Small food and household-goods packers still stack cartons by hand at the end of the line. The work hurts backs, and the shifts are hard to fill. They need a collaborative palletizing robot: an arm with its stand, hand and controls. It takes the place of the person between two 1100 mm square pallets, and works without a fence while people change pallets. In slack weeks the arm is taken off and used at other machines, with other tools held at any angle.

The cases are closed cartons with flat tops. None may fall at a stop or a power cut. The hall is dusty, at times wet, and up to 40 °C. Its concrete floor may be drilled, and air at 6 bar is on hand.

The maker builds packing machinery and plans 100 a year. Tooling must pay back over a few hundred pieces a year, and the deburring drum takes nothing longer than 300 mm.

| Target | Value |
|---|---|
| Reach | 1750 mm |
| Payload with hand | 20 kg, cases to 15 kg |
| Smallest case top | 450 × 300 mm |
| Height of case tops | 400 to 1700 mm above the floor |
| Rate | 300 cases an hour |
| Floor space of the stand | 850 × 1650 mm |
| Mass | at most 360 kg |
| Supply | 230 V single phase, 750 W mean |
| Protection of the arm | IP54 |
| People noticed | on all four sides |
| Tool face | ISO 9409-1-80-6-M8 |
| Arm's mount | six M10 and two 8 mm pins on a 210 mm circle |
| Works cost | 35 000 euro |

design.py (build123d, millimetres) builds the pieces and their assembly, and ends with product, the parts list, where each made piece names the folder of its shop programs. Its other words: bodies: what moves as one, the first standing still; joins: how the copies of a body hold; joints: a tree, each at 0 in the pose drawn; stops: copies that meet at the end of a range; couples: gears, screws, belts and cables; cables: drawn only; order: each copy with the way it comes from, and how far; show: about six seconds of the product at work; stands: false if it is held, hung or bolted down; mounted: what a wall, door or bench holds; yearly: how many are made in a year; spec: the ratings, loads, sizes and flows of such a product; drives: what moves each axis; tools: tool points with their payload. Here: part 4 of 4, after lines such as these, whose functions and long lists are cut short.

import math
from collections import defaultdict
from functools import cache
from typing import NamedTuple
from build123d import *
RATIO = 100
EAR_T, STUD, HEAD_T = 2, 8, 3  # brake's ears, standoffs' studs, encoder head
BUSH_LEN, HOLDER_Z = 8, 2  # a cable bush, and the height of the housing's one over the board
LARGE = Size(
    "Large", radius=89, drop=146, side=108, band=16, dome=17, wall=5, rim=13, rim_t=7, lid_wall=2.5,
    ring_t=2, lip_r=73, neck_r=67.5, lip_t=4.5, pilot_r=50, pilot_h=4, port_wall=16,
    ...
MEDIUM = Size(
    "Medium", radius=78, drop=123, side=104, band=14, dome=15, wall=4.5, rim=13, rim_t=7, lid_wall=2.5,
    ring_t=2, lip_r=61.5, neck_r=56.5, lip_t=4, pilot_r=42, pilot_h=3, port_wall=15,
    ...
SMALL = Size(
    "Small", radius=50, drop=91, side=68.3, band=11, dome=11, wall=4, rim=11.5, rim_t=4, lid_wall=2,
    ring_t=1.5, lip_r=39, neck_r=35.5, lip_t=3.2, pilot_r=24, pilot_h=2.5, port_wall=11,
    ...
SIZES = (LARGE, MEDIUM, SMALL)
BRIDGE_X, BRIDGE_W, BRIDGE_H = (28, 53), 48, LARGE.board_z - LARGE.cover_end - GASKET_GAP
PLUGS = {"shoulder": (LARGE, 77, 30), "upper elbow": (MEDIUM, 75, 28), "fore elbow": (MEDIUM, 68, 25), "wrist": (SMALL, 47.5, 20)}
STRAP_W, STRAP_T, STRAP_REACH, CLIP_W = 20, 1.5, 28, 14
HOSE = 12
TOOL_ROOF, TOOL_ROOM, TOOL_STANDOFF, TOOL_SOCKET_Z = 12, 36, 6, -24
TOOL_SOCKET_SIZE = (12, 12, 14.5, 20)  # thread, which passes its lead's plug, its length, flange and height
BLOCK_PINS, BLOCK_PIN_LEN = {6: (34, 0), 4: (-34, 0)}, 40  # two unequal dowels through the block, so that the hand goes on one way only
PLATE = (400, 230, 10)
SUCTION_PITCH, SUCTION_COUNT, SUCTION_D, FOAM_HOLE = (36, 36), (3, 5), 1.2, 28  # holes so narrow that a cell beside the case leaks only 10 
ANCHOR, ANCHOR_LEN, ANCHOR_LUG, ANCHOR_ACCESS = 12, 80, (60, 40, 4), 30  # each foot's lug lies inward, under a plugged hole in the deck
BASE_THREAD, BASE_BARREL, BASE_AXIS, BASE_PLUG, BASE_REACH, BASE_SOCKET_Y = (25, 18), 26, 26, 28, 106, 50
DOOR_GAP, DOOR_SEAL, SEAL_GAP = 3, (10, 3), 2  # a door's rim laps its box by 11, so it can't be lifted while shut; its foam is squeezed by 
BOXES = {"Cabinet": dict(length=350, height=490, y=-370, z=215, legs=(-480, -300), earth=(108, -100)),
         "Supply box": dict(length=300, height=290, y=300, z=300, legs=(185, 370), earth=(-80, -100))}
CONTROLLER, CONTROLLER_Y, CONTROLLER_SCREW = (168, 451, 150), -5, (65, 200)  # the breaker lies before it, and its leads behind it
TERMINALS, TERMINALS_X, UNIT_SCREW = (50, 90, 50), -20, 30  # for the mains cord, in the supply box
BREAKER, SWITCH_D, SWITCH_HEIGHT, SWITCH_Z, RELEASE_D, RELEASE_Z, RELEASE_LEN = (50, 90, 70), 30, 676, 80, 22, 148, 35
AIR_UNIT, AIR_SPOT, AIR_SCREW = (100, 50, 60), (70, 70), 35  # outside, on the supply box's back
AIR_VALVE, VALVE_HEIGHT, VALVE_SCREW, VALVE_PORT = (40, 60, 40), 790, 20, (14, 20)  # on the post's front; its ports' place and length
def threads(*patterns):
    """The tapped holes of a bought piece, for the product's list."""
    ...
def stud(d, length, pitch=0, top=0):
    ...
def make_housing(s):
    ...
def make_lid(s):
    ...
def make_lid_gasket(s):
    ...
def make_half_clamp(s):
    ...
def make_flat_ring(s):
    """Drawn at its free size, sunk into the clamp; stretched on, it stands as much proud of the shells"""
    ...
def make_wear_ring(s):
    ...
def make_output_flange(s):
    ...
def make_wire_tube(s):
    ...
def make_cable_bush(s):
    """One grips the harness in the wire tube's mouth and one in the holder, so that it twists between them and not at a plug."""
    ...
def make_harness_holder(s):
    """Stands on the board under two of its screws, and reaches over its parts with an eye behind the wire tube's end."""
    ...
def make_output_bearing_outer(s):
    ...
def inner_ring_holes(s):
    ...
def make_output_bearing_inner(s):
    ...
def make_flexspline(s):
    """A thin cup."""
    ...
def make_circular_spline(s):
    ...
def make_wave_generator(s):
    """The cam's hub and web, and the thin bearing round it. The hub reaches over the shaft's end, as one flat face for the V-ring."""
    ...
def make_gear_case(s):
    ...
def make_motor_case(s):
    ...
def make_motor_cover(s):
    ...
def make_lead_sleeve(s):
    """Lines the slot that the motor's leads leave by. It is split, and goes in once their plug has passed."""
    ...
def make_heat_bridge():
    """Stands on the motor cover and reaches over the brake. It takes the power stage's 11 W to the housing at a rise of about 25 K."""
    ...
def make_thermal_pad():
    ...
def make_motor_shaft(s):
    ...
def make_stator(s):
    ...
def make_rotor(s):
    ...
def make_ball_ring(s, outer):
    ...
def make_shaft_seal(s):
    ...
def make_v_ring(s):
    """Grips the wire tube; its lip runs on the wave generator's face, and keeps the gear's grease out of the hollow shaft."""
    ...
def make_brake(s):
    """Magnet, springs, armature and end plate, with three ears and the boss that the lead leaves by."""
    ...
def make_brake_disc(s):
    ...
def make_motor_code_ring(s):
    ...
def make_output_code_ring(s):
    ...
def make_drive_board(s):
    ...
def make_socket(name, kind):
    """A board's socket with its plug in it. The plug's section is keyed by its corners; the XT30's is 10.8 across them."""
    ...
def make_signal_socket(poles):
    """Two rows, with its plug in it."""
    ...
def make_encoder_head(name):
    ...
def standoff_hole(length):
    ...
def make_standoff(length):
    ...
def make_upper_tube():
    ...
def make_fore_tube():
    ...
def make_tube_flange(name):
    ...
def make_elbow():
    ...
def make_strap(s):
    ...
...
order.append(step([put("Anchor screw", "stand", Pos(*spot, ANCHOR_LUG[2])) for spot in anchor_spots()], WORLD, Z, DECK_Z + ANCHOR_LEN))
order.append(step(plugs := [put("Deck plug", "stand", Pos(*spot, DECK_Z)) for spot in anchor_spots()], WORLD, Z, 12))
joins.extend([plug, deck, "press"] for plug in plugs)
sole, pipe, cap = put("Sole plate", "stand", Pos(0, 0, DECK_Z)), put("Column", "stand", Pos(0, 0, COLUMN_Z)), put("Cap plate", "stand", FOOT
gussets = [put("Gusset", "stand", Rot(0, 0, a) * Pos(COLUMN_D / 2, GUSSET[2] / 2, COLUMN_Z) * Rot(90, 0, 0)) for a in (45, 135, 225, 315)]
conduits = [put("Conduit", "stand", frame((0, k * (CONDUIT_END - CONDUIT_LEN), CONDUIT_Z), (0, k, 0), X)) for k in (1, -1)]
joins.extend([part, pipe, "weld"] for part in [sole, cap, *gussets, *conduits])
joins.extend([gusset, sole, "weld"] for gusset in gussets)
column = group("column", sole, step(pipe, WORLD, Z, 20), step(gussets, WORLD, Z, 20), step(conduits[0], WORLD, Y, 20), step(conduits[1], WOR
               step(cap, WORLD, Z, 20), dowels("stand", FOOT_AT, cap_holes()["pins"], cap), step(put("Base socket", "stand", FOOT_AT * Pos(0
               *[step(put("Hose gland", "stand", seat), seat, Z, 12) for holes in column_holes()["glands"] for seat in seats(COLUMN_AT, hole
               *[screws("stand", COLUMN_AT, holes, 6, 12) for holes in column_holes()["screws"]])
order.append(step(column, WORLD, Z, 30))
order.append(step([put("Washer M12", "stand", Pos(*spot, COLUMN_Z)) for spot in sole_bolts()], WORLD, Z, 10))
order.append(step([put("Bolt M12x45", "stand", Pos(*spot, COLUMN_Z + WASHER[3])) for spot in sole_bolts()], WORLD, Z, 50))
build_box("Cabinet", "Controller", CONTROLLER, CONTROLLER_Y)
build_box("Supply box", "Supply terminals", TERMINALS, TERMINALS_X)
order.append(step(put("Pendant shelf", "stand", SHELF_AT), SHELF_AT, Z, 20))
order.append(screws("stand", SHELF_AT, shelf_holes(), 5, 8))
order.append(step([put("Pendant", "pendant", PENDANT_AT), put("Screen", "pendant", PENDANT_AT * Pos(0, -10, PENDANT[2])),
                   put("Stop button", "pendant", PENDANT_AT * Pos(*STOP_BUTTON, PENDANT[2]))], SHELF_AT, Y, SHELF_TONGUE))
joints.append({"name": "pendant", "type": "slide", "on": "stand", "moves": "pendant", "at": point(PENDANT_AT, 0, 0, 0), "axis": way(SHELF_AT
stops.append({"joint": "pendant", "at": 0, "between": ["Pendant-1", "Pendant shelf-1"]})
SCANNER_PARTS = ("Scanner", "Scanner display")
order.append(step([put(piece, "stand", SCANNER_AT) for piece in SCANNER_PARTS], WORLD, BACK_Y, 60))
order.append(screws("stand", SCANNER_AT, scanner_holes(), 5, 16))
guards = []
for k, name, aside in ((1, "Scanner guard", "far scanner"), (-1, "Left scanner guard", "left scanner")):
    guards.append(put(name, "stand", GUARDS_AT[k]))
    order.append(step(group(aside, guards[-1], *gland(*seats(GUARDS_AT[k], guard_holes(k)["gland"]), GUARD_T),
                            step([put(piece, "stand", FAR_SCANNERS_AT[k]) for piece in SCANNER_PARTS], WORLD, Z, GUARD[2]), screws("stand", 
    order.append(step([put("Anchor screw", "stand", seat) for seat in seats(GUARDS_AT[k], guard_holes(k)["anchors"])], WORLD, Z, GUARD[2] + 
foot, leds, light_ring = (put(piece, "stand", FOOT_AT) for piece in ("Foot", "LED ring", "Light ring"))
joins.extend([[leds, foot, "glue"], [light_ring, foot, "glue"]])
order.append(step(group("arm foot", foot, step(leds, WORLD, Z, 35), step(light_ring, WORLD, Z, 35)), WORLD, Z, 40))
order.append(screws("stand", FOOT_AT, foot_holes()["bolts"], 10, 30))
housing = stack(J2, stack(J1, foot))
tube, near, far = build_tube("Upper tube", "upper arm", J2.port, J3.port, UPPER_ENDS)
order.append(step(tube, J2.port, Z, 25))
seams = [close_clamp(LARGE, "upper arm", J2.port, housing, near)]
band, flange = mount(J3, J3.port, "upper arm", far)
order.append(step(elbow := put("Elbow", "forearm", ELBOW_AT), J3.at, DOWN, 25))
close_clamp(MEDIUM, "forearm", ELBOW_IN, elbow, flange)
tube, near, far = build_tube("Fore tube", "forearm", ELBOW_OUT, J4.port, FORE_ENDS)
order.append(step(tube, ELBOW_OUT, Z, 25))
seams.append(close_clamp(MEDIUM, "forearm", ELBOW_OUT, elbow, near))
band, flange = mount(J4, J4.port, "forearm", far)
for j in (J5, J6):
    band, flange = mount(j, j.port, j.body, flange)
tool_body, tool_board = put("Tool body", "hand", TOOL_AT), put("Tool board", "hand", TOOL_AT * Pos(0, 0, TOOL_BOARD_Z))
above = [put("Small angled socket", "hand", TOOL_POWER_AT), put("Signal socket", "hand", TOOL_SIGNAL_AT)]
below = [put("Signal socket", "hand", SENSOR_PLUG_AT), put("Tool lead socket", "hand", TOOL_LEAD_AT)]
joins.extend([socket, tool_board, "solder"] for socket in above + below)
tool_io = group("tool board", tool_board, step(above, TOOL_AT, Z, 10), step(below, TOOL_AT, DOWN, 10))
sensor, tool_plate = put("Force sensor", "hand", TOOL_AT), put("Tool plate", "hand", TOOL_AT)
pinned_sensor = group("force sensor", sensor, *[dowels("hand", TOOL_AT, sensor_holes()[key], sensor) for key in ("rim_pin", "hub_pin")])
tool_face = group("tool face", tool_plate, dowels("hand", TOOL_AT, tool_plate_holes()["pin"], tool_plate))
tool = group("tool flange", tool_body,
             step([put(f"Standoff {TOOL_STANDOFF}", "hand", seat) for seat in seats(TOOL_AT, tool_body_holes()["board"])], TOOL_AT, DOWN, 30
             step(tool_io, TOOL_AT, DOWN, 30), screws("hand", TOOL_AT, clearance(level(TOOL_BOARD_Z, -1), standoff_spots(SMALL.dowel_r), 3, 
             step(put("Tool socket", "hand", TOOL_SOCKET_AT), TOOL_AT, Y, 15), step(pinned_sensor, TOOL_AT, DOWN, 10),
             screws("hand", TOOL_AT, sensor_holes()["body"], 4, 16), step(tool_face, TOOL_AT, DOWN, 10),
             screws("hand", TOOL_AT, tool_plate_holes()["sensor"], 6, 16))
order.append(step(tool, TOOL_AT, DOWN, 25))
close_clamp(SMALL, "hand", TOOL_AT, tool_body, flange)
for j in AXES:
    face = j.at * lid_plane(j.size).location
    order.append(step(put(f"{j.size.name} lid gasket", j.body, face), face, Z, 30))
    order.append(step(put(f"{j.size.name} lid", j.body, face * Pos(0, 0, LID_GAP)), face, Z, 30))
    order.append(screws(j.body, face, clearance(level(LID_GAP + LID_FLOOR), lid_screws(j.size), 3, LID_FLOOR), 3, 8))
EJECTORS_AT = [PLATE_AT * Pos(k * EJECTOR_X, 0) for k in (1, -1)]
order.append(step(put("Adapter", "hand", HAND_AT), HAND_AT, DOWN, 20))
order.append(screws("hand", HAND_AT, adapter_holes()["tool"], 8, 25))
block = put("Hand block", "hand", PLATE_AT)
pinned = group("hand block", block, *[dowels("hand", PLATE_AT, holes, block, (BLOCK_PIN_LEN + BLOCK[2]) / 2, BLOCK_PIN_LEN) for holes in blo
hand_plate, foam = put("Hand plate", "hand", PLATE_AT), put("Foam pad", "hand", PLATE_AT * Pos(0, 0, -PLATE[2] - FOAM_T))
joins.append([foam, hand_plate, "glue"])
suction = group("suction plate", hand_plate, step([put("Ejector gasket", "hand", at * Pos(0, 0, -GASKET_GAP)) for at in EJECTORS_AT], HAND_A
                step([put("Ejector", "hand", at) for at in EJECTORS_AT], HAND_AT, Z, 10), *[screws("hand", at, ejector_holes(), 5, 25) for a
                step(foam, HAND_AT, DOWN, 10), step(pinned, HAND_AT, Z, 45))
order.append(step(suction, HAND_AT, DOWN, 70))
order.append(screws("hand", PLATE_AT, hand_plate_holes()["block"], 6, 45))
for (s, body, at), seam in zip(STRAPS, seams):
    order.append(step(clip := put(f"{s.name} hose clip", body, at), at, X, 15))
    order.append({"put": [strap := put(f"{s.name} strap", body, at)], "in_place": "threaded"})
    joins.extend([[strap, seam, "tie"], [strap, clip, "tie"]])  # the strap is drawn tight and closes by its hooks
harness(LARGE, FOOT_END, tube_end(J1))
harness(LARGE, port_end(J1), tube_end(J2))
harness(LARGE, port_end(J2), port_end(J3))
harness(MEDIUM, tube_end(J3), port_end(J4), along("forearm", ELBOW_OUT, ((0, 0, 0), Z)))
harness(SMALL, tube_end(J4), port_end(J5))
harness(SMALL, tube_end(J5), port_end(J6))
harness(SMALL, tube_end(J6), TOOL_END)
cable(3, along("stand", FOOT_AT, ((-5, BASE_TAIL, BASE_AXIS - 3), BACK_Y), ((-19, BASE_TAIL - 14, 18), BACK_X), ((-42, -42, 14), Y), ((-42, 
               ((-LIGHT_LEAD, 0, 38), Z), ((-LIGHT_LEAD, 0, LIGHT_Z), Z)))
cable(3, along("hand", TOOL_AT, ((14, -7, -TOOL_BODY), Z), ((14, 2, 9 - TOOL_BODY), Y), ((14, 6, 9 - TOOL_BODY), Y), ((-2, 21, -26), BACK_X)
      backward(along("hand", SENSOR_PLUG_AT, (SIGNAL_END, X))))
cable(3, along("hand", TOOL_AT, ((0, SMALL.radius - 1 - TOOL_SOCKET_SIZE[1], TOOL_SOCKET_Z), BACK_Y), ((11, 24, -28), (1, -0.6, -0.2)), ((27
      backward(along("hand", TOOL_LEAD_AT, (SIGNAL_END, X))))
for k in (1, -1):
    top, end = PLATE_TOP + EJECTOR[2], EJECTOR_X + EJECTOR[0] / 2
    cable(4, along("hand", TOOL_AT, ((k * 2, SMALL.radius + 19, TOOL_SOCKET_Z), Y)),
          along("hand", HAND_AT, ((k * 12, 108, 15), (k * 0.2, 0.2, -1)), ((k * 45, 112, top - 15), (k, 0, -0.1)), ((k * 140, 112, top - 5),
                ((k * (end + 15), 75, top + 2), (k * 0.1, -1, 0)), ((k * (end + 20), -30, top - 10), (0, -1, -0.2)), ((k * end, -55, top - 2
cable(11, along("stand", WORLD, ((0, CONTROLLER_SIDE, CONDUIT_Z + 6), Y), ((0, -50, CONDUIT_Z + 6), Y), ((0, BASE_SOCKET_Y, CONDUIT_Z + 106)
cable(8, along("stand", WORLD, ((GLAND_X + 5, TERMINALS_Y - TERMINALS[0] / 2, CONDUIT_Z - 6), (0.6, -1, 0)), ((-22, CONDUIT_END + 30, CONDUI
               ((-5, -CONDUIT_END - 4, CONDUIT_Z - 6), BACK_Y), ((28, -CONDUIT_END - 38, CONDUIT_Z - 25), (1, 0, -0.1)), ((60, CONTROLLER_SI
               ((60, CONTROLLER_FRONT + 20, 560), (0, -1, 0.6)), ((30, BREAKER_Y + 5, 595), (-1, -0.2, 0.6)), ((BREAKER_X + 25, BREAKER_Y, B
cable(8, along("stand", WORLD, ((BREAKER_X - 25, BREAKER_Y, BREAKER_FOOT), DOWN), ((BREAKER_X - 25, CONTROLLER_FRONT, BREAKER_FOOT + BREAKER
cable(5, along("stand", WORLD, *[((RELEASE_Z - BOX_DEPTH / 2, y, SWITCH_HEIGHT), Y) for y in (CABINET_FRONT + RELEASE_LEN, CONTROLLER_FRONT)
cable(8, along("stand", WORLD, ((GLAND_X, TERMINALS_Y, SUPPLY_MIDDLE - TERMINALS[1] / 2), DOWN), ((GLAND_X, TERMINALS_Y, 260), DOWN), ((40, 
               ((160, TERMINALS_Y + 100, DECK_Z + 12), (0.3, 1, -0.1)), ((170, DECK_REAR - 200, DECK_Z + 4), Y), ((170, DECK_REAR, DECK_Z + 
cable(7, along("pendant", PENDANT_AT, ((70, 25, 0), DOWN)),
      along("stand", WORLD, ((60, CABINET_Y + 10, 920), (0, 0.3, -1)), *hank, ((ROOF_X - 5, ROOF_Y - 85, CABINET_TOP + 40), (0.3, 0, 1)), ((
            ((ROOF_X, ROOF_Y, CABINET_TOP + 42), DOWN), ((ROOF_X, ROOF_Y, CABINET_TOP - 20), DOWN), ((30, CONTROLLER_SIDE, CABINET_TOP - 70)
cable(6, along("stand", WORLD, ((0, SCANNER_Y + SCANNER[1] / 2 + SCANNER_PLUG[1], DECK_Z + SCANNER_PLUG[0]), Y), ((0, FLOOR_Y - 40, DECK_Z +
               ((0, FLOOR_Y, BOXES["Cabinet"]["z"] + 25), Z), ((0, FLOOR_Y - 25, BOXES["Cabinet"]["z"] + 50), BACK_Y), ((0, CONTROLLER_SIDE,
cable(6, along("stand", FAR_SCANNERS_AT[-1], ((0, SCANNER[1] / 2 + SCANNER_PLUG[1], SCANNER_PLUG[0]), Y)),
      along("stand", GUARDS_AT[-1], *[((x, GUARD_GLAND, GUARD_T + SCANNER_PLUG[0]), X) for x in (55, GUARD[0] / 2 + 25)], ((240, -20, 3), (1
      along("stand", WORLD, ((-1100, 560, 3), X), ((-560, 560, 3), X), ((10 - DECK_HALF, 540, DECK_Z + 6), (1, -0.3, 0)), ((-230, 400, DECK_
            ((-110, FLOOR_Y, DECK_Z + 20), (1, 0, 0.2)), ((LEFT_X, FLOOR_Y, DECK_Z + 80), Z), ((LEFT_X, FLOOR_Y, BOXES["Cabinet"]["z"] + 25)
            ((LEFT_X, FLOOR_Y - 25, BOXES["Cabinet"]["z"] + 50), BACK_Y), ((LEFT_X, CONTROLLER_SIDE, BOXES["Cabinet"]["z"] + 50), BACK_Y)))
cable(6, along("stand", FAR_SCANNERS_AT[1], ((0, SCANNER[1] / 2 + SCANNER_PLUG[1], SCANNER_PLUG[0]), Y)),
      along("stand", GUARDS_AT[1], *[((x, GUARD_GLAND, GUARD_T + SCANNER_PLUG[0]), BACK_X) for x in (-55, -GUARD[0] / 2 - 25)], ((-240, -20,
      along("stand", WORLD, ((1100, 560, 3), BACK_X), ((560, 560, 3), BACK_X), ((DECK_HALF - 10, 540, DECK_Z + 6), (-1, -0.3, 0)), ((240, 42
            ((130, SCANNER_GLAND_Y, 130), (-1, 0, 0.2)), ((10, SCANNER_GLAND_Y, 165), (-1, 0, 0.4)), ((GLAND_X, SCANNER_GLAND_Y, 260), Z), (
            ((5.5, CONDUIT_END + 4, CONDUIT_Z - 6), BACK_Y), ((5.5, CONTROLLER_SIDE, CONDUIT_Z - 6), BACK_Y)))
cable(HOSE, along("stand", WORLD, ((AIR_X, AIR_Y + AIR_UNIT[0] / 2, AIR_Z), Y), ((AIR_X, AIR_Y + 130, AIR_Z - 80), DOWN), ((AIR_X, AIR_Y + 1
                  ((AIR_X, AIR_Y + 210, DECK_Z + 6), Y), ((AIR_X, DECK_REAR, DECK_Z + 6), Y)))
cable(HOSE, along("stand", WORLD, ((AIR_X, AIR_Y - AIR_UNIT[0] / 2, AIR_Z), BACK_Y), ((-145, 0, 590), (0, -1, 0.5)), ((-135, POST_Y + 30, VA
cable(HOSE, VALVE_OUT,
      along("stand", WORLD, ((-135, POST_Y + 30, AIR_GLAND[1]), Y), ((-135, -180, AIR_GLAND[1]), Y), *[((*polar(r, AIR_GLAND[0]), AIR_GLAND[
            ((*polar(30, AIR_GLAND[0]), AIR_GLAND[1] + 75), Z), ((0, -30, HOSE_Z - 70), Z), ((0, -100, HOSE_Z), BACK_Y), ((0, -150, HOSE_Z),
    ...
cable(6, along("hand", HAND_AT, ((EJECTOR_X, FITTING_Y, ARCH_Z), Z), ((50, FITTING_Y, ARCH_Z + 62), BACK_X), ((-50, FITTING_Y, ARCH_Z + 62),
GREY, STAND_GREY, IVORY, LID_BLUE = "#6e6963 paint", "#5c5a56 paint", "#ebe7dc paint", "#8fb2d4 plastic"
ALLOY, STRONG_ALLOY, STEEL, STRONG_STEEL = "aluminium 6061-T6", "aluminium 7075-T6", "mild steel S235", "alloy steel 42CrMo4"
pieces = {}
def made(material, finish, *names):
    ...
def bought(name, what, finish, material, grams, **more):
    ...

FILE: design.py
for s in SIZES:
    n, g = s.name, s.grams
    made("aluminium A356", GREY, f"{n} housing")  # all castings are heat-treated to T6 before machining
    made("PC-ABS", LID_BLUE, f"{n} lid")
    made("foam", "black rubber", f"{n} lid gasket")
    made("rubber EPDM", "black rubber", f"{n} flat ring")
    made("PA12", "black plastic", f"{n} hose clip", f"{n} harness holder")
    made("PTFE", "black plastic", f"{n} wear ring")
    made("FR4", "green plastic", f"{n} drive board")
    made(STRONG_ALLOY, "aluminium", f"{n} half clamp")
    made(ALLOY, "aluminium", f"{n} gear case", f"{n} motor case", f"{n} motor cover", f"{n} wire tube")
    made(STRONG_STEEL, "steel", f"{n} motor shaft")
    made(STRONG_STEEL, "blackened steel", f"{n} output flange")
    roller = f"sealed crossed roller bearing {2 * s.bearing_bore} x {2 * s.bearing_r} x {s.bearing_w} with mounting holes and a pilot recess"
    gear = f"strain wave gear set size {s.gear}, ratio {RATIO}, {s.torque[0]} Nm mean, {s.torque[1]} Nm peak"
    motor = f"frameless brushless motor {2 * s.stator_r:g} x {s.stack}, 48 V, {s.motor[0]} Nm rated, {s.motor[1]} Nm peak, {s.speed * RATIO // 6} rpm"
    ball = f"sealed ball bearing {2 * s.journal} x {2 * s.ball_r:g} x {s.ball_w}, clearance C3"
    brake = f"spring-applied hollow shaft brake {2 * s.brake_r}, 48 V {s.brake[1]} W, {s.brake[0]} Nm"
    bought(f"{n} output bearing outer", roller, "steel", "bearing steel 100Cr6", g["outer"])
    bought(f"{n} output bearing inner", roller, "steel", "bearing steel 100Cr6", g["inner"], threads=threads(inner_ring_holes(s)))
    bought(f"{n} circular spline", gear, "blackened steel", "ductile iron", g["spline"])
    bought(f"{n} flexspline", gear, "steel", "alloy steel 42CrMo4", g["cup"])
    bought(f"{n} wave generator", gear, "steel", "bearing steel 100Cr6", g["wave"])
    bought(f"{n} stator", motor, "copper", "electrical steel M270-35A", g["stator"])
    bought(f"{n} rotor", motor, "blackened steel", "steel C45", g["rotor"])
    bought(f"{n} ball bearing outer", ball, "steel", "bearing steel 100Cr6", round(s.journal * s.ball_w / 6))
    bought(f"{n} ball bearing inner", ball, "steel", "bearing steel 100Cr6", round(s.journal * s.ball_w / 12))
    bought(f"{n} shaft seal", f"radial shaft seal {2 * s.journal} x {2 * s.seal_r} x {s.ball_w}", "black rubber", "rubber NBR", round(s.journal * s.ball_w / 14))
    bought(f"{n} V-ring", f"V-ring type A for a {2 * s.tube_r} shaft", "black rubber", "rubber NBR", round(s.tube_r / 10, 1))
    bought(f"{n} lead sleeve", f"split silicone sleeve, wall 0.5, for a slot {s.lead_slot[0]:g} x {s.lead_slot[1]:g}", "white rubber", "silicone", 0.3)
    bought(f"{n} brake", brake, "blackened steel", "steel C45", g["brake"])
    bought(f"{n} brake disc", brake, "steel", "steel C45", g["disc"])
    bought(f"{n} motor code ring", f"magnetic encoder ring, bore {2 * s.journal - 2}", "dark grey plastic", "stainless steel 430", round(s.journal * s.code_t / 2))
    bought(f"{n} output code ring", f"magnetic absolute encoder ring, bore {2 * s.tube_r - 1:g}", "dark grey plastic", "stainless steel 430", round(s.journal * s.code_t / 3))
    bought(f"{n} cable bush", f"split rubber cable bush {2 * s.tube_bore} x {s.harness} x {BUSH_LEN}", "black rubber", "rubber NBR", round(s.tube_bore ** 2 / 35, 1))
    bought(f"{n} strap", f"hook-and-loop webbing strap {STRAP_W} for a {2 * s.radius} tube", "black rubber", "fabric", round(s.radius / 6), flexible=True)
for length in (*[s.standoff for s in SIZES], TOOL_STANDOFF):
    bought(f"Standoff {length}", f"hexagon standoff M3 x {length}, male and female", "brass", "brass C360", round(length / 6),
           threads=[stud(3, min(length, STUD)), *threads(standoff_hole(length))])
for n, series, amps, grams in (("Large", 60, "30 A, 60 A peak", 8), ("Small", 30, "15 A, 30 A peak", 2.5)):
    bought(f"{n} angled socket", f"keyed two-pole right-angle power connector XT{series}PW with its plug, {amps}", "yellow plastic", "PA6-GF30 V0", grams)
    bought(f"{n} motor socket", f"keyed three-pole motor connector MR{series} with its plug, {amps}", "yellow plastic", "PA6-GF30 V0", 1.2 * grams)
    bought(f"{n} brake socket", "keyed two-pole connector, 2 A", "yellow plastic", "PA6-GF30 V0", 0.3)
    bought(f"{n} encoder head", f"{n.lower()} two-track encoder read head, 3.3 V, SPI", "black plastic", "FR4", 1)
for name, poles in (("Signal socket", 4), ("Tool lead socket", 6)):
    bought(name, f"keyed right-angle connector DF11 with its plug, {poles} poles of 2 A", "black plastic", "PA6-GF30 V0", poles / 10)
made(ALLOY, "aluminium", "Upper tube", "Fore tube", "Foot", "Tool body", "Tool plate", "Adapter", "Hand block", "Hand plate", "Heat bridge", *[f"{end.capitalize()} flange" for end in PLUGS])
made("aluminium A356", GREY, "Elbow")
made("PC", "#45e08c plastic", "Light ring")
made("FR4", "green plastic", "Tool board")
made("foam", "black rubber", "Foam pad")
made("rubber EPDM", "black rubber", "Ejector gasket")
made(STEEL, IVORY, "Deck", "Column pad", "Keel side", "Keel end", "Nose skirt", "Rail")
made(STEEL, STAND_GREY, "Column", "Sole plate", "Cap plate", "Gusset", "Conduit", "Keeper", "Post foot", "Pendant post", *[f"{name} leg" for name in BOXES])
made("steel DC01", STAND_GREY, *BOXES, *[f"{name} door" for name in BOXES])
made("stainless steel 304", "stainless steel", "Pendant shelf")
made(STEEL, "#f2c81e paint", "Scanner guard", "Left scanner guard")
bought("Thermal pad", f"self-adhesive thermal pad 10 x {BRIDGE_W} x 1, 3 W/mK", "light grey rubber", "silicone", 1)
bought("LED ring", "RGB LED ring 166, 24 V 5 W", "white plastic", "FR4", 25)
bought("Force sensor", "six-axis force and torque sensor 100 x 16, 500 N, 24 V, on a lead with a DF11 plug", "aluminium", STRONG_ALLOY, 290, threads=threads(*sensor_holes().values()))
bought("Tool socket", "M8 eight-pin panel socket with its plug, M12 x 1 body, 24 V 2 A, on a lead with a DF11 plug", "steel", "brass C360", 16, threads=[stud(*TOOL_SOCKET_SIZE[:2], 1)])
bought("Base socket", "angled M23 hybrid panel connector on its lead, with the arm's plug, 48 V, 4 contacts of 28 A and 8 of 2 A, earthed shell", "steel", "zinc", 260, threads=[stud(*BASE_THREAD, 1.5)])
bought("Ejector", "multi-stage vacuum ejector unit with normally open supply valve, vent, check valve and vacuum switch, 6 bar, -60 kPa, 24 V 3 W", "black plastic", "PBT-GF30", 550)
bought("Levelling foot", "levelling foot 50, M16, with anchor lug", "zinc steel", STEEL, 360, threads=[stud(16, FOOT_STEM - 24, top=FOOT_STEM)])
bought("Anchor screw", f"concrete anchor screw {ANCHOR} x {ANCHOR_LEN}, hexagon flange head", "zinc steel", "bolt steel 23MnB4", 25)
bought("Deck plug", f"push-in blanking plug {ANCHOR_ACCESS}", "#ebe7dc plastic", "TPE", 3)
bought("Hose gland", "cable gland M20", "black plastic", "PA6", 10, threads=[stud(20, 8, 1.5)])
bought("Cable gland", "cable gland M16", "black plastic", "PA6", 7, threads=[stud(GLAND_D, 8, 1.5)])
bought("Gland nut", "gland lock nut M16", "black plastic", "PA6", 2, threads=[{**stud(GLAND_D, 4, 1.5, 4), "male": False}])
bought("Conduit bush", "push-in end bush for a 1 inch pipe", "black rubber", "TPE", 2)
bought("Conduit grommet", f"sealing grommet {GROMMET_D} for a 1 inch pipe", "black rubber", "rubber EPDM", 5)
for name, grams in (("Hinge pin", 40), ("Hinge eye", 20)):
    bought(name, f"half of a weld-on lift-off hinge {2 * HINGE_H}, {DOOR_SWING} degrees", STAND_GREY, STEEL, grams)
for name, grams, holes in (("Latch housing", 110, latch_holes()), ("Latch knob", 45, knob_hole())):
    bought(name, f"quarter-turn latch with lock and detent, grip {LATCH_GRIP}", "chrome", "zinc", grams, threads=threads(holes))
bought("Latch cam", f"ramped cam {CAM[0]} for a quarter-turn latch", "zinc steel", STEEL, 13)
for name, box in BOXES.items():
    length = 2 * (box["length"] + box["height"])
    bought(f"{name} seal", f"self-adhesive closed-cell EPDM foam strip {DOOR_SEAL[0]} x {DOOR_SEAL[1]}, {length} long", "black rubber", "foam", round(length / 250))
bought("Earth stud", f"weld-on earth stud M6 x {EARTH_LEN}", "copper", STEEL, 3.5, threads=[stud(6, EARTH_LEN, top=EARTH_FLANGE + EARTH_LEN)])
bought("Lock washer", "toothed lock washer M6", "zinc steel", "spring steel", 0.3)
bought("Cable tie", "cable tie on an adhesive base 19 x 19", "white plastic", "PA6", 1)
bought("Earth lug", "ring terminal M6, 2.5 mm2", "zinc steel", "copper", 1.5)
bought("Controller", "robot controller with safety contactors and brake chopper, 100-240 V 750 W, 2.2 kW for 3 s, two safety processors, fused 48 V rails for motors, brakes and logic, and 24 V 2 A out", "aluminium", "aluminium 5052-H32", 4700, threads=threads(unit_holes(CONTROLLER)))
bought("Air unit", "air filter and regulator with shut-off valve, 6 bar", "light grey plastic", "aluminium A380", 900, threads=threads(unit_holes(AIR_UNIT)))
bought("Air valve", "lockable shut-off and venting hand valve with two push-in fittings 12, 10 bar", "red plastic", "aluminium A380", 220, threads=threads(unit_holes(AIR_VALVE)))
bought("Supply terminals", "covered terminal block 250 V 16 A, two poles and earth terminal", "light grey plastic", "PC V0", 120, threads=threads(unit_holes(TERMINALS)))
for name, grams, thread in (("Release button", 40, stud(RELEASE_D, 10, 1)), ("Button nut", 3, {**stud(RELEASE_D, 4, 1, 4), "male": False})):
    bought(name, f"{name.lower()} of a key switch {RELEASE_D} that springs back, two contacts, 24 V", "black plastic", "PA6", grams, threads=[thread])
for name, finish, grams in (("Breaker", "light grey plastic", 250), ("Switch handle", "red plastic", 15)):
    bought(name, "main switch and earth leakage breaker 250 V 16 A, two poles, with lockable handle", finish, "PC V0", grams)
pieces["Breaker"]["threads"] = threads(unit_holes(BREAKER))
for name, finish, material, grams in (("Pendant", "#bfe0ee plastic", "PC-ABS", 1400), ("Screen", "dark grey plastic", "glass", 180), ("Stop button", "red plastic", "PA6", 20)):
    bought(name, "teach pendant, 12 inch, with emergency stop, enabling switch and 4 m lead, 24 V", finish, material, grams)
for name, finish, material, grams in zip(SCANNER_PARTS, ("black plastic", "red plastic"), ("aluminium A380", "PC"), (1295, 5)):
    bought(name, "safety laser scanner, 24 V 10 W", finish, material, grams)

pieces.update({**fasteners, "Bolt M12x45": {"bought": "ISO4017 M12x45"}, "Washer M12": {"bought": "ISO7089 M12"},
               "Nut M6": {"bought": "ISO4032 M6"}, "Nut M16": {"bought": "ISO4032 M16"}})

if __name__ == "__main__":
    assembly = Compound(children=[
        places["Deck"][0] * make_deck(),  # Deck-1
        places["Column pad"][0] * make_column_pad(),  # Column pad-1
        *[at * make_keel(KEEL_SIDE) for at in places["Keel side"]],  # Keel side
        places["Keel end"][0] * make_keel(KEEL_END),  # Keel end-1
        places["Nose skirt"][0] * make_nose_skirt(),  # Nose skirt-1
        *[at * make_rail() for at in places["Rail"]],  # Rail
        *[at * make_levelling_foot() for at in places["Levelling foot"]],  # Levelling foot
        *[at * make_anchor() for at in places["Anchor screw"]],  # Anchor screw
        *[at * make_deck_plug() for at in places["Deck plug"]],  # Deck plug
        places["Sole plate"][0] * make_sole_plate(),  # Sole plate-1
        places["Column"][0] * make_column(),  # Column-1
        places["Cap plate"][0] * make_cap_plate(),  # Cap plate-1
        *[at * make_gusset() for at in places["Gusset"]],  # Gusset
        *[at * make_conduit() for at in places["Conduit"]],  # Conduit
        places["Base socket"][0] * make_base_socket(),  # Base socket-1
        *[at * make_gland(20, HOSE + 0.5) for at in places["Hose gland"]],  # Hose gland
        places["Cabinet"][0] * make_box("Cabinet"),  # Cabinet-1
        *[at * make_hinge_pin() for at in places["Hinge pin"]],  # Hinge pin
        *[at * make_keeper() for at in places["Keeper"]],  # Keeper
        *[at * make_conduit_grommet() for at in places["Conduit grommet"]],  # Conduit grommet
        *[at * make_earth_stud() for at in places["Earth stud"]],  # Earth stud
        *[at * make_earth_lug() for at in places["Earth lug"]],  # Earth lug
        *[at * make_lock_washer() for at in places["Lock washer"]],  # Lock washer
        *[at * make_cable_tie() for at in places["Cable tie"]],  # Cable tie
        *[at * make_leg("Cabinet") for at in places["Cabinet leg"]],  # Cabinet leg
        *[at * make_gland(GLAND_D, 8.5) for at in places["Cable gland"]],  # Cable gland
        *[at * make_gland_nut(GLAND_D) for at in places["Gland nut"]],  # Gland nut
        places["Post foot"][0] * make_post_foot(),  # Post foot-1
        places["Pendant post"][0] * make_pendant_post(),  # Pendant post-1
        places["Controller"][0] * make_unit(CONTROLLER),  # Controller-1
        *[at * make_conduit_bush() for at in places["Conduit bush"]],  # Conduit bush
        places["Cabinet door"][0] * make_door("Cabinet"),  # Cabinet door-1
        places["Cabinet seal"][0] * make_door_seal("Cabinet"),  # Cabinet seal-1
        *[at * make_hinge_eye() for at in places["Hinge eye"]],  # Hinge eye
        *[at * make_latch_housing() for at in places["Latch housing"]],  # Latch housing
        *[at * make_latch_knob() for at in places["Latch knob"]],  # Latch knob
        *[at * make_latch_cam() for at in places["Latch cam"]],  # Latch cam
        places["Supply box"][0] * make_box("Supply box"),  # Supply box-1
        *[at * make_leg("Supply box") for at in places["Supply box leg"]],  # Supply box leg
        places["Breaker"][0] * make_unit(BREAKER),  # Breaker-1
        places["Switch handle"][0] * make_switch_handle(),  # Switch handle-1
        places["Release button"][0] * make_release_button(),  # Release button-1
        places["Button nut"][0] * make_gland_nut(RELEASE_D),  # Button nut-1
        places["Supply terminals"][0] * make_unit(TERMINALS),  # Supply terminals-1
        places["Air valve"][0] * make_air_valve(),  # Air valve-1
        places["Air unit"][0] * make_air_unit(),  # Air unit-1
        places["Supply box door"][0] * make_door("Supply box"),  # Supply box door-1
        places["Supply box seal"][0] * make_door_seal("Supply box"),  # Supply box seal-1
        places["Pendant shelf"][0] * make_pendant_shelf(),  # Pendant shelf-1
        places["Pendant"][0] * make_pendant(),  # Pendant-1
        places["Screen"][0] * make_screen(),  # Screen-1
        places["Stop button"][0] * make_stop_button(),  # Stop button-1
        *[at * make_scanner() for at in places["Scanner"]],  # Scanner
        *[at * make_scanner_display() for at in places["Scanner display"]],  # Scanner display
        places["Scanner guard"][0] * make_scanner_guard(1),  # Scanner guard-1
        places["Left scanner guard"][0] * make_scanner_guard(-1),  # Left scanner guard-1
        places["Foot"][0] * make_foot(),  # Foot-1
        places["LED ring"][0] * make_led_ring(),  # LED ring-1
        places["Light ring"][0] * make_light_ring(),  # Light ring-1
        *[at * make_motor_shaft(LARGE) for at in places["Large motor shaft"]],  # Large motor shaft
        *[at * make_rotor(LARGE) for at in places["Large rotor"]],  # Large rotor
        *[at * make_ball_ring(LARGE, outer=False) for at in places["Large ball bearing inner"]],  # Large ball bearing inner
        *[at * make_ball_ring(LARGE, outer=True) for at in places["Large ball bearing outer"]],  # Large ball bearing outer
        *[at * make_output_flange(LARGE) for at in places["Large output flange"]],  # Large output flange
        *[at * make_wire_tube(LARGE) for at in places["Large wire tube"]],  # Large wire tube
        *[at * make_cable_bush(LARGE) for at in places["Large cable bush"]],  # Large cable bush
        *[at * make_flexspline(LARGE) for at in places["Large flexspline"]],  # Large flexspline
        *[at * make_v_ring(LARGE) for at in places["Large V-ring"]],  # Large V-ring
        *[at * make_output_bearing_inner(LARGE) for at in places["Large output bearing inner"]],  # Large output bearing inner
        *[at * make_output_bearing_outer(LARGE) for at in places["Large output bearing outer"]],  # Large output bearing outer
        *[at * make_gear_case(LARGE) for at in places["Large gear case"]],  # Large gear case
        *[at * make_motor_case(LARGE) for at in places["Large motor case"]],  # Large motor case
        *[at * make_harness_holder(LARGE) for at in places["Large harness holder"]],  # Large harness holder
        *[at * make_shaft_seal(LARGE) for at in places["Large shaft seal"]],  # Large shaft seal
        *[at * make_stator(LARGE) for at in places["Large stator"]],  # Large stator
        *[at * make_motor_cover(LARGE) for at in places["Large motor cover"]],  # Large motor cover
        *[at * make_circular_spline(LARGE) for at in places["Large circular spline"]],  # Large circular spline
        *[at * make_brake(LARGE) for at in places["Large brake"]],  # Large brake
        *[at * make_brake_disc(LARGE) for at in places["Large brake disc"]],  # Large brake disc
        *[at * make_wave_generator(LARGE) for at in places["Large wave generator"]],  # Large wave generator
        *[at * make_motor_code_ring(LARGE) for at in places["Large motor code ring"]],  # Large motor code ring
        *[at * make_output_code_ring(LARGE) for at in places["Large output code ring"]],  # Large output code ring
        *[at * make_lead_sleeve(LARGE) for at in places["Large lead sleeve"]],  # Large lead sleeve
        *[at * make_heat_bridge() for at in places["Heat bridge"]],  # Heat bridge
        *[at * make_thermal_pad() for at in places["Thermal pad"]],  # Thermal pad
        *[at * make_drive_board(LARGE) for at in places["Large drive board"]],  # Large drive board
        *[at * make_signal_socket(4) for at in places["Signal socket"]],  # Signal socket
        *[at * make_socket("Large", "angled") for at in places["Large angled socket"]],  # Large angled socket
        *[at * make_socket("Large", "motor") for at in places["Large motor socket"]],  # Large motor socket
        *[at * make_socket("Large", "brake") for at in places["Large brake socket"]],  # Large brake socket
        *[at * make_encoder_head("Large") for at in places["Large encoder head"]],  # Large encoder head
        *[at * make_housing(LARGE) for at in places["Large housing"]],  # Large housing
        *[at * make_wear_ring(LARGE) for at in places["Large wear ring"]],  # Large wear ring
        *[at * make_half_clamp(LARGE) for at in places["Large half clamp"]],  # Large half clamp
        *[at * make_flat_ring(LARGE) for at in places["Large flat ring"]],  # Large flat ring
        places["Upper tube"][0] * make_upper_tube(),  # Upper tube-1
        places["Shoulder flange"][0] * make_tube_flange("shoulder"),  # Shoulder flange-1
        places["Upper elbow flange"][0] * make_tube_flange("upper elbow"),  # Upper elbow flange-1
        places["Medium motor shaft"][0] * make_motor_shaft(MEDIUM),  # Medium motor shaft-1
        places["Medium rotor"][0] * make_rotor(MEDIUM),  # Medium rotor-1
        *[at * make_ball_ring(MEDIUM, outer=False) for at in places["Medium ball bearing inner"]],  # Medium ball bearing inner
        *[at * make_ball_ring(MEDIUM, outer=True) for at in places["Medium ball bearing outer"]],  # Medium ball bearing outer
        places["Medium output flange"][0] * make_output_flange(MEDIUM),  # Medium output flange-1
        places["Medium wire tube"][0] * make_wire_tube(MEDIUM),  # Medium wire tube-1
        *[at * make_cable_bush(MEDIUM) for at in places["Medium cable bush"]],  # Medium cable bush
        places["Medium flexspline"][0] * make_flexspline(MEDIUM),  # Medium flexspline-1
        places["Medium V-ring"][0] * make_v_ring(MEDIUM),  # Medium V-ring-1
        places["Medium output bearing inner"][0] * make_output_bearing_inner(MEDIUM),  # Medium output bearing inner-1
        places["Medium output bearing outer"][0] * make_output_bearing_outer(MEDIUM),  # Medium output bearing outer-1
        places["Medium gear case"][0] * make_gear_case(MEDIUM),  # Medium gear case-1
        places["Medium motor case"][0] * make_motor_case(MEDIUM),  # Medium motor case-1
        places["Medium harness holder"][0] * make_harness_holder(MEDIUM),  # Medium harness holder-1
        places["Medium shaft seal"][0] * make_shaft_seal(MEDIUM),  # Medium shaft seal-1
        places["Medium stator"][0] * make_stator(MEDIUM),  # Medium stator-1
        places["Medium motor cover"][0] * make_motor_cover(MEDIUM),  # Medium motor cover-1
        places["Medium circular spline"][0] * make_circular_spline(MEDIUM),  # Medium circular spline-1
        places["Medium brake"][0] * make_brake(MEDIUM),  # Medium brake-1
        places["Medium brake disc"][0] * make_brake_disc(MEDIUM),  # Medium brake disc-1
        places["Medium wave generator"][0] * make_wave_generator(MEDIUM),  # Medium wave generator-1
        places["Medium motor code ring"][0] * make_motor_code_ring(MEDIUM),  # Medium motor code ring-1
        places["Medium output code ring"][0] * make_output_code_ring(MEDIUM),  # Medium output code ring-1
        places["Medium lead sleeve"][0] * make_lead_sleeve(MEDIUM),  # Medium lead sleeve-1
        places["Medium drive board"][0] * make_drive_board(MEDIUM),  # Medium drive board-1
        places["Medium housing"][0] * make_housing(MEDIUM),  # Medium housing-1
        places["Medium wear ring"][0] * make_wear_ring(MEDIUM),  # Medium wear ring-1
        *[at * make_half_clamp(MEDIUM) for at in places["Medium half clamp"]],  # Medium half clamp
        *[at * make_flat_ring(MEDIUM) for at in places["Medium flat ring"]],  # Medium flat ring
        places["Elbow"][0] * make_elbow(),  # Elbow-1
        places["Fore tube"][0] * make_fore_tube(),  # Fore tube-1
        places["Fore elbow flange"][0] * make_tube_flange("fore elbow"),  # Fore elbow flange-1
        places["Wrist flange"][0] * make_tube_flange("wrist"),  # Wrist flange-1
        *[at * make_motor_shaft(SMALL) for at in places["Small motor shaft"]],  # Small motor shaft
        *[at * make_rotor(SMALL) for at in places["Small rotor"]],  # Small rotor
        *[at * make_ball_ring(SMALL, outer=False) for at in places["Small ball bearing inner"]],  # Small ball bearing inner
        *[at * make_ball_ring(SMALL, outer=True) for at in places["Small ball bearing outer"]],  # Small ball bearing outer
        *[at * make_output_flange(SMALL) for at in places["Small output flange"]],  # Small output flange
        *[at * make_wire_tube(SMALL) for at in places["Small wire tube"]],  # Small wire tube
        *[at * make_cable_bush(SMALL) for at in places["Small cable bush"]],  # Small cable bush
        *[at * make_flexspline(SMALL) for at in places["Small flexspline"]],  # Small flexspline
        *[at * make_v_ring(SMALL) for at in places["Small V-ring"]],  # Small V-ring
        *[at * make_output_bearing_inner(SMALL) for at in places["Small output bearing inner"]],  # Small output bearing inner
        *[at * make_output_bearing_outer(SMALL) for at in places["Small output bearing outer"]],  # Small output bearing outer
        *[at * make_gear_case(SMALL) for at in places["Small gear case"]],  # Small gear case
        *[at * make_motor_case(SMALL) for at in places["Small motor case"]],  # Small motor case
        *[at * make_harness_holder(SMALL) for at in places["Small harness holder"]],  # Small harness holder
        *[at * make_shaft_seal(SMALL) for at in places["Small shaft seal"]],  # Small shaft seal
        *[at * make_stator(SMALL) for at in places["Small stator"]],  # Small stator
        *[at * make_motor_cover(SMALL) for at in places["Small motor cover"]],  # Small motor cover
        *[at * make_circular_spline(SMALL) for at in places["Small circular spline"]],  # Small circular spline
        *[at * make_brake(SMALL) for at in places["Small brake"]],  # Small brake
        *[at * make_brake_disc(SMALL) for at in places["Small brake disc"]],  # Small brake disc
        *[at * make_wave_generator(SMALL) for at in places["Small wave generator"]],  # Small wave generator
        *[at * make_motor_code_ring(SMALL) for at in places["Small motor code ring"]],  # Small motor code ring
        *[at * make_output_code_ring(SMALL) for at in places["Small output code ring"]],  # Small output code ring
        *[at * make_lead_sleeve(SMALL) for at in places["Small lead sleeve"]],  # Small lead sleeve
        *[at * make_drive_board(SMALL) for at in places["Small drive board"]],  # Small drive board
        *[at * make_socket("Small", "angled") for at in places["Small angled socket"]],  # Small angled socket
        *[at * make_socket("Small", "motor") for at in places["Small motor socket"]],  # Small motor socket
        *[at * make_socket("Small", "brake") for at in places["Small brake socket"]],  # Small brake socket
        *[at * make_encoder_head("Small") for at in places["Small encoder head"]],  # Small encoder head
        *[at * make_housing(SMALL) for at in places["Small housing"]],  # Small housing
        *[at * make_wear_ring(SMALL) for at in places["Small wear ring"]],  # Small wear ring
        *[at * make_half_clamp(SMALL) for at in places["Small half clamp"]],  # Small half clamp
        *[at * make_flat_ring(SMALL) for at in places["Small flat ring"]],  # Small flat ring
        places["Tool body"][0] * make_tool_body(),  # Tool body-1
        places["Tool board"][0] * make_tool_board(),  # Tool board-1
        places["Tool socket"][0] * make_panel_socket(*TOOL_SOCKET_SIZE),  # Tool socket-1
        places["Tool lead socket"][0] * make_signal_socket(6),  # Tool lead socket-1
        places["Force sensor"][0] * make_force_sensor(),  # Force sensor-1
        places["Tool plate"][0] * make_tool_plate(),  # Tool plate-1
        *[at * make_lid_gasket(LARGE) for at in places["Large lid gasket"]],  # Large lid gasket
        *[at * make_lid(LARGE) for at in places["Large lid"]],  # Large lid
        places["Medium lid gasket"][0] * make_lid_gasket(MEDIUM),  # Medium lid gasket-1
        places["Medium lid"][0] * make_lid(MEDIUM),  # Medium lid-1
        *[at * make_lid_gasket(SMALL) for at in places["Small lid gasket"]],  # Small lid gasket
        *[at * make_lid(SMALL) for at in places["Small lid"]],  # Small lid
        places["Adapter"][0] * make_adapter(),  # Adapter-1
        places["Hand block"][0] * make_hand_block(),  # Hand block-1
        places["Hand plate"][0] * make_hand_plate(),  # Hand plate-1
        places["Foam pad"][0] * make_foam_pad(),  # Foam pad-1
        *[at * make_ejector_gasket() for at in places["Ejector gasket"]],  # Ejector gasket
        *[at * make_ejector() for at in places["Ejector"]],  # Ejector
        places["Large strap"][0] * make_strap(LARGE),  # Large strap-1
        places["Large hose clip"][0] * make_hose_clip(LARGE),  # Large hose clip-1
        *[at * make_strap(MEDIUM) for at in places["Medium strap"]],  # Medium strap
        *[at * make_hose_clip(MEDIUM) for at in places["Medium hose clip"]],  # Medium hose clip
        places["Small strap"][0] * make_strap(SMALL),  # Small strap-1
        places["Small hose clip"][0] * make_hose_clip(SMALL),  # Small hose clip-1
        *[at * make_bolt(12, 45) for at in places["Bolt M12x45"]],  # Bolt M12x45
        *[at * make_dowel(3, 6) for at in places["Dowel 3x6"]],  # Dowel 3x6
        *[at * make_dowel(4, 8) for at in places["Dowel 4x8"]],  # Dowel 4x8
        places["Dowel 4x40"][0] * make_dowel(4, BLOCK_PIN_LEN),  # Dowel 4x40-1
        *[at * make_dowel(6, 12) for at in places["Dowel 6x12"]],  # Dowel 6x12
        places["Dowel 6x40"][0] * make_dowel(6, BLOCK_PIN_LEN),  # Dowel 6x40-1
        *[at * make_dowel(8, 16) for at in places["Dowel 8x16"]],  # Dowel 8x16
        *[at * make_nut(6) for at in places["Nut M6"]],  # Nut M6
        *[at * make_nut(16) for at in places["Nut M16"]],  # Nut M16
        *[at * make_cap_screw(3, 5) for at in places["Screw M3x5"]],  # Screw M3x5
        *[at * make_cap_screw(3, 8) for at in places["Screw M3x8"]],  # Screw M3x8
        *[at * make_cap_screw(3, 10) for at in places["Screw M3x10"]],  # Screw M3x10
        *[at * make_cap_screw(3, 12) for at in places["Screw M3x12"]],  # Screw M3x12
        *[at * make_cap_screw(3, 16) for at in places["Screw M3x16"]],  # Screw M3x16
        *[at * make_cap_screw(3, 30) for at in places["Screw M3x30"]],  # Screw M3x30
        *[at * make_cap_screw(3, 40) for at in places["Screw M3x40"]],  # Screw M3x40
        *[at * make_cap_screw(4, 8) for at in places["Screw M4x8"]],  # Screw M4x8
        *[at * make_cap_screw(4, 16) for at in places["Screw M4x16"]],  # Screw M4x16
        *[at * make_cap_screw(4, 30) for at in places["Screw M4x30"]],  # Screw M4x30
        *[at * make_cap_screw(4, 60) for at in places["Screw M4x60"]],  # Screw M4x60
        *[at * make_cap_screw(4, 75) for at in places["Screw M4x75"]],  # Screw M4x75
        *[at * make_cap_screw(5, 8) for at in places["Screw M5x8"]],  # Screw M5x8
        *[at * make_cap_screw(5, 10) for at in places["Screw M5x10"]],  # Screw M5x10
        *[at * make_cap_screw(5, 16) for at in places["Screw M5x16"]],  # Screw M5x16
        *[at * make_cap_screw(5, 20) for at in places["Screw M5x20"]],  # Screw M5x20
        *[at * make_cap_screw(5, 25) for at in places["Screw M5x25"]],  # Screw M5x25
        *[at * make_cap_screw(5, 40) for at in places["Screw M5x40"]],  # Screw M5x40
        *[at * make_cap_screw(6, 12) for at in places["Screw M6x12"]],  # Screw M6x12
        *[at * make_cap_screw(6, 16) for at in places["Screw M6x16"]],  # Screw M6x16
        *[at * make_cap_screw(6, 25) for at in places["Screw M6x25"]],  # Screw M6x25
        *[at * make_cap_screw(6, 30) for at in places["Screw M6x30"]],  # Screw M6x30
        *[at * make_cap_screw(6, 45) for at in places["Screw M6x45"]],  # Screw M6x45
        *[at * make_cap_screw(6, 50) for at in places["Screw M6x50"]],  # Screw M6x50
        *[at * make_cap_screw(8, 16) for at in places["Screw M8x16"]],  # Screw M8x16
        *[at * make_cap_screw(8, 25) for at in places["Screw M8x25"]],  # Screw M8x25
        *[at * make_cap_screw(10, 20) for at in places["Screw M10x20"]],  # Screw M10x20
        *[at * make_cap_screw(10, 30) for at in places["Screw M10x30"]],  # Screw M10x30
        *[at * make_standoff(6) for at in places["Standoff 6"]],  # Standoff 6
        *[at * make_standoff(18) for at in places["Standoff 18"]],  # Standoff 18
        *[at * make_standoff(25) for at in places["Standoff 25"]],  # Standoff 25
        *[at * make_standoff(30) for at in places["Standoff 30"]],  # Standoff 30
        *[at * make_washer() for at in places["Washer M12"]],  # Washer M12
    ])

product = {
    "name": "Collaborative case palletizer, 20 kg, 1750 mm",
    "yearly": 100,
    "pieces": pieces,
    "bodies": bodies,
    "joins": joins,
    "joints": joints,
    "stops": stops,
    "couples": couples,
    "drives": drives,
    "tools": [{"on": "Tool plate-1", "at": point(HAND_AT, 0, 0, 0), "payload_kg": 15}],  # a full case; with the hand, the arm's 20 kg
    "stands": False,  # it is anchored to the floor
    "mounted": [*guards, *[copy for copy in bodies["stand"] if copy.startswith(("Anchor screw", "Levelling foot"))]],
    "cables": cables,
    "order": order,
    "show": [{"move": {"shoulder": 18, "elbow": 4, "wrist 1": 22}, "seconds": 0.7},
             {"move": {"base": 100, "wrist 3": 180, "wrist 2": 12}, "seconds": 1.4},
             {"move": {"shoulder": -2, "elbow": -14, "wrist 1": -16, "wrist 2": 0}, "seconds": 0.7},
             {"move": {"shoulder": 18, "elbow": 4, "wrist 1": 22, "wrist 3": 100}, "seconds": 0.8},
             {"move": {"base": 0, "wrist 3": -180}, "seconds": 2.2},
             {"move": {"shoulder": 0, "elbow": 0, "wrist 1": 0}, "seconds": 0.7}],
    "spec": {"grams": 323000, "volts": 230, "watts": 750, "mates": [["Tool plate-1", "PCD 80"], ["Foot-1", "PCD 210"]],
             "flows": [{"of": "air", "bar": 0.6, "bore": SUCTION_D, "in": point(at, 0, 0, -PLATE[2]), "out": point(at, 0, 0, 3)} for at in EJECTORS_AT]},  # a vacuum of 0.6 bar
}
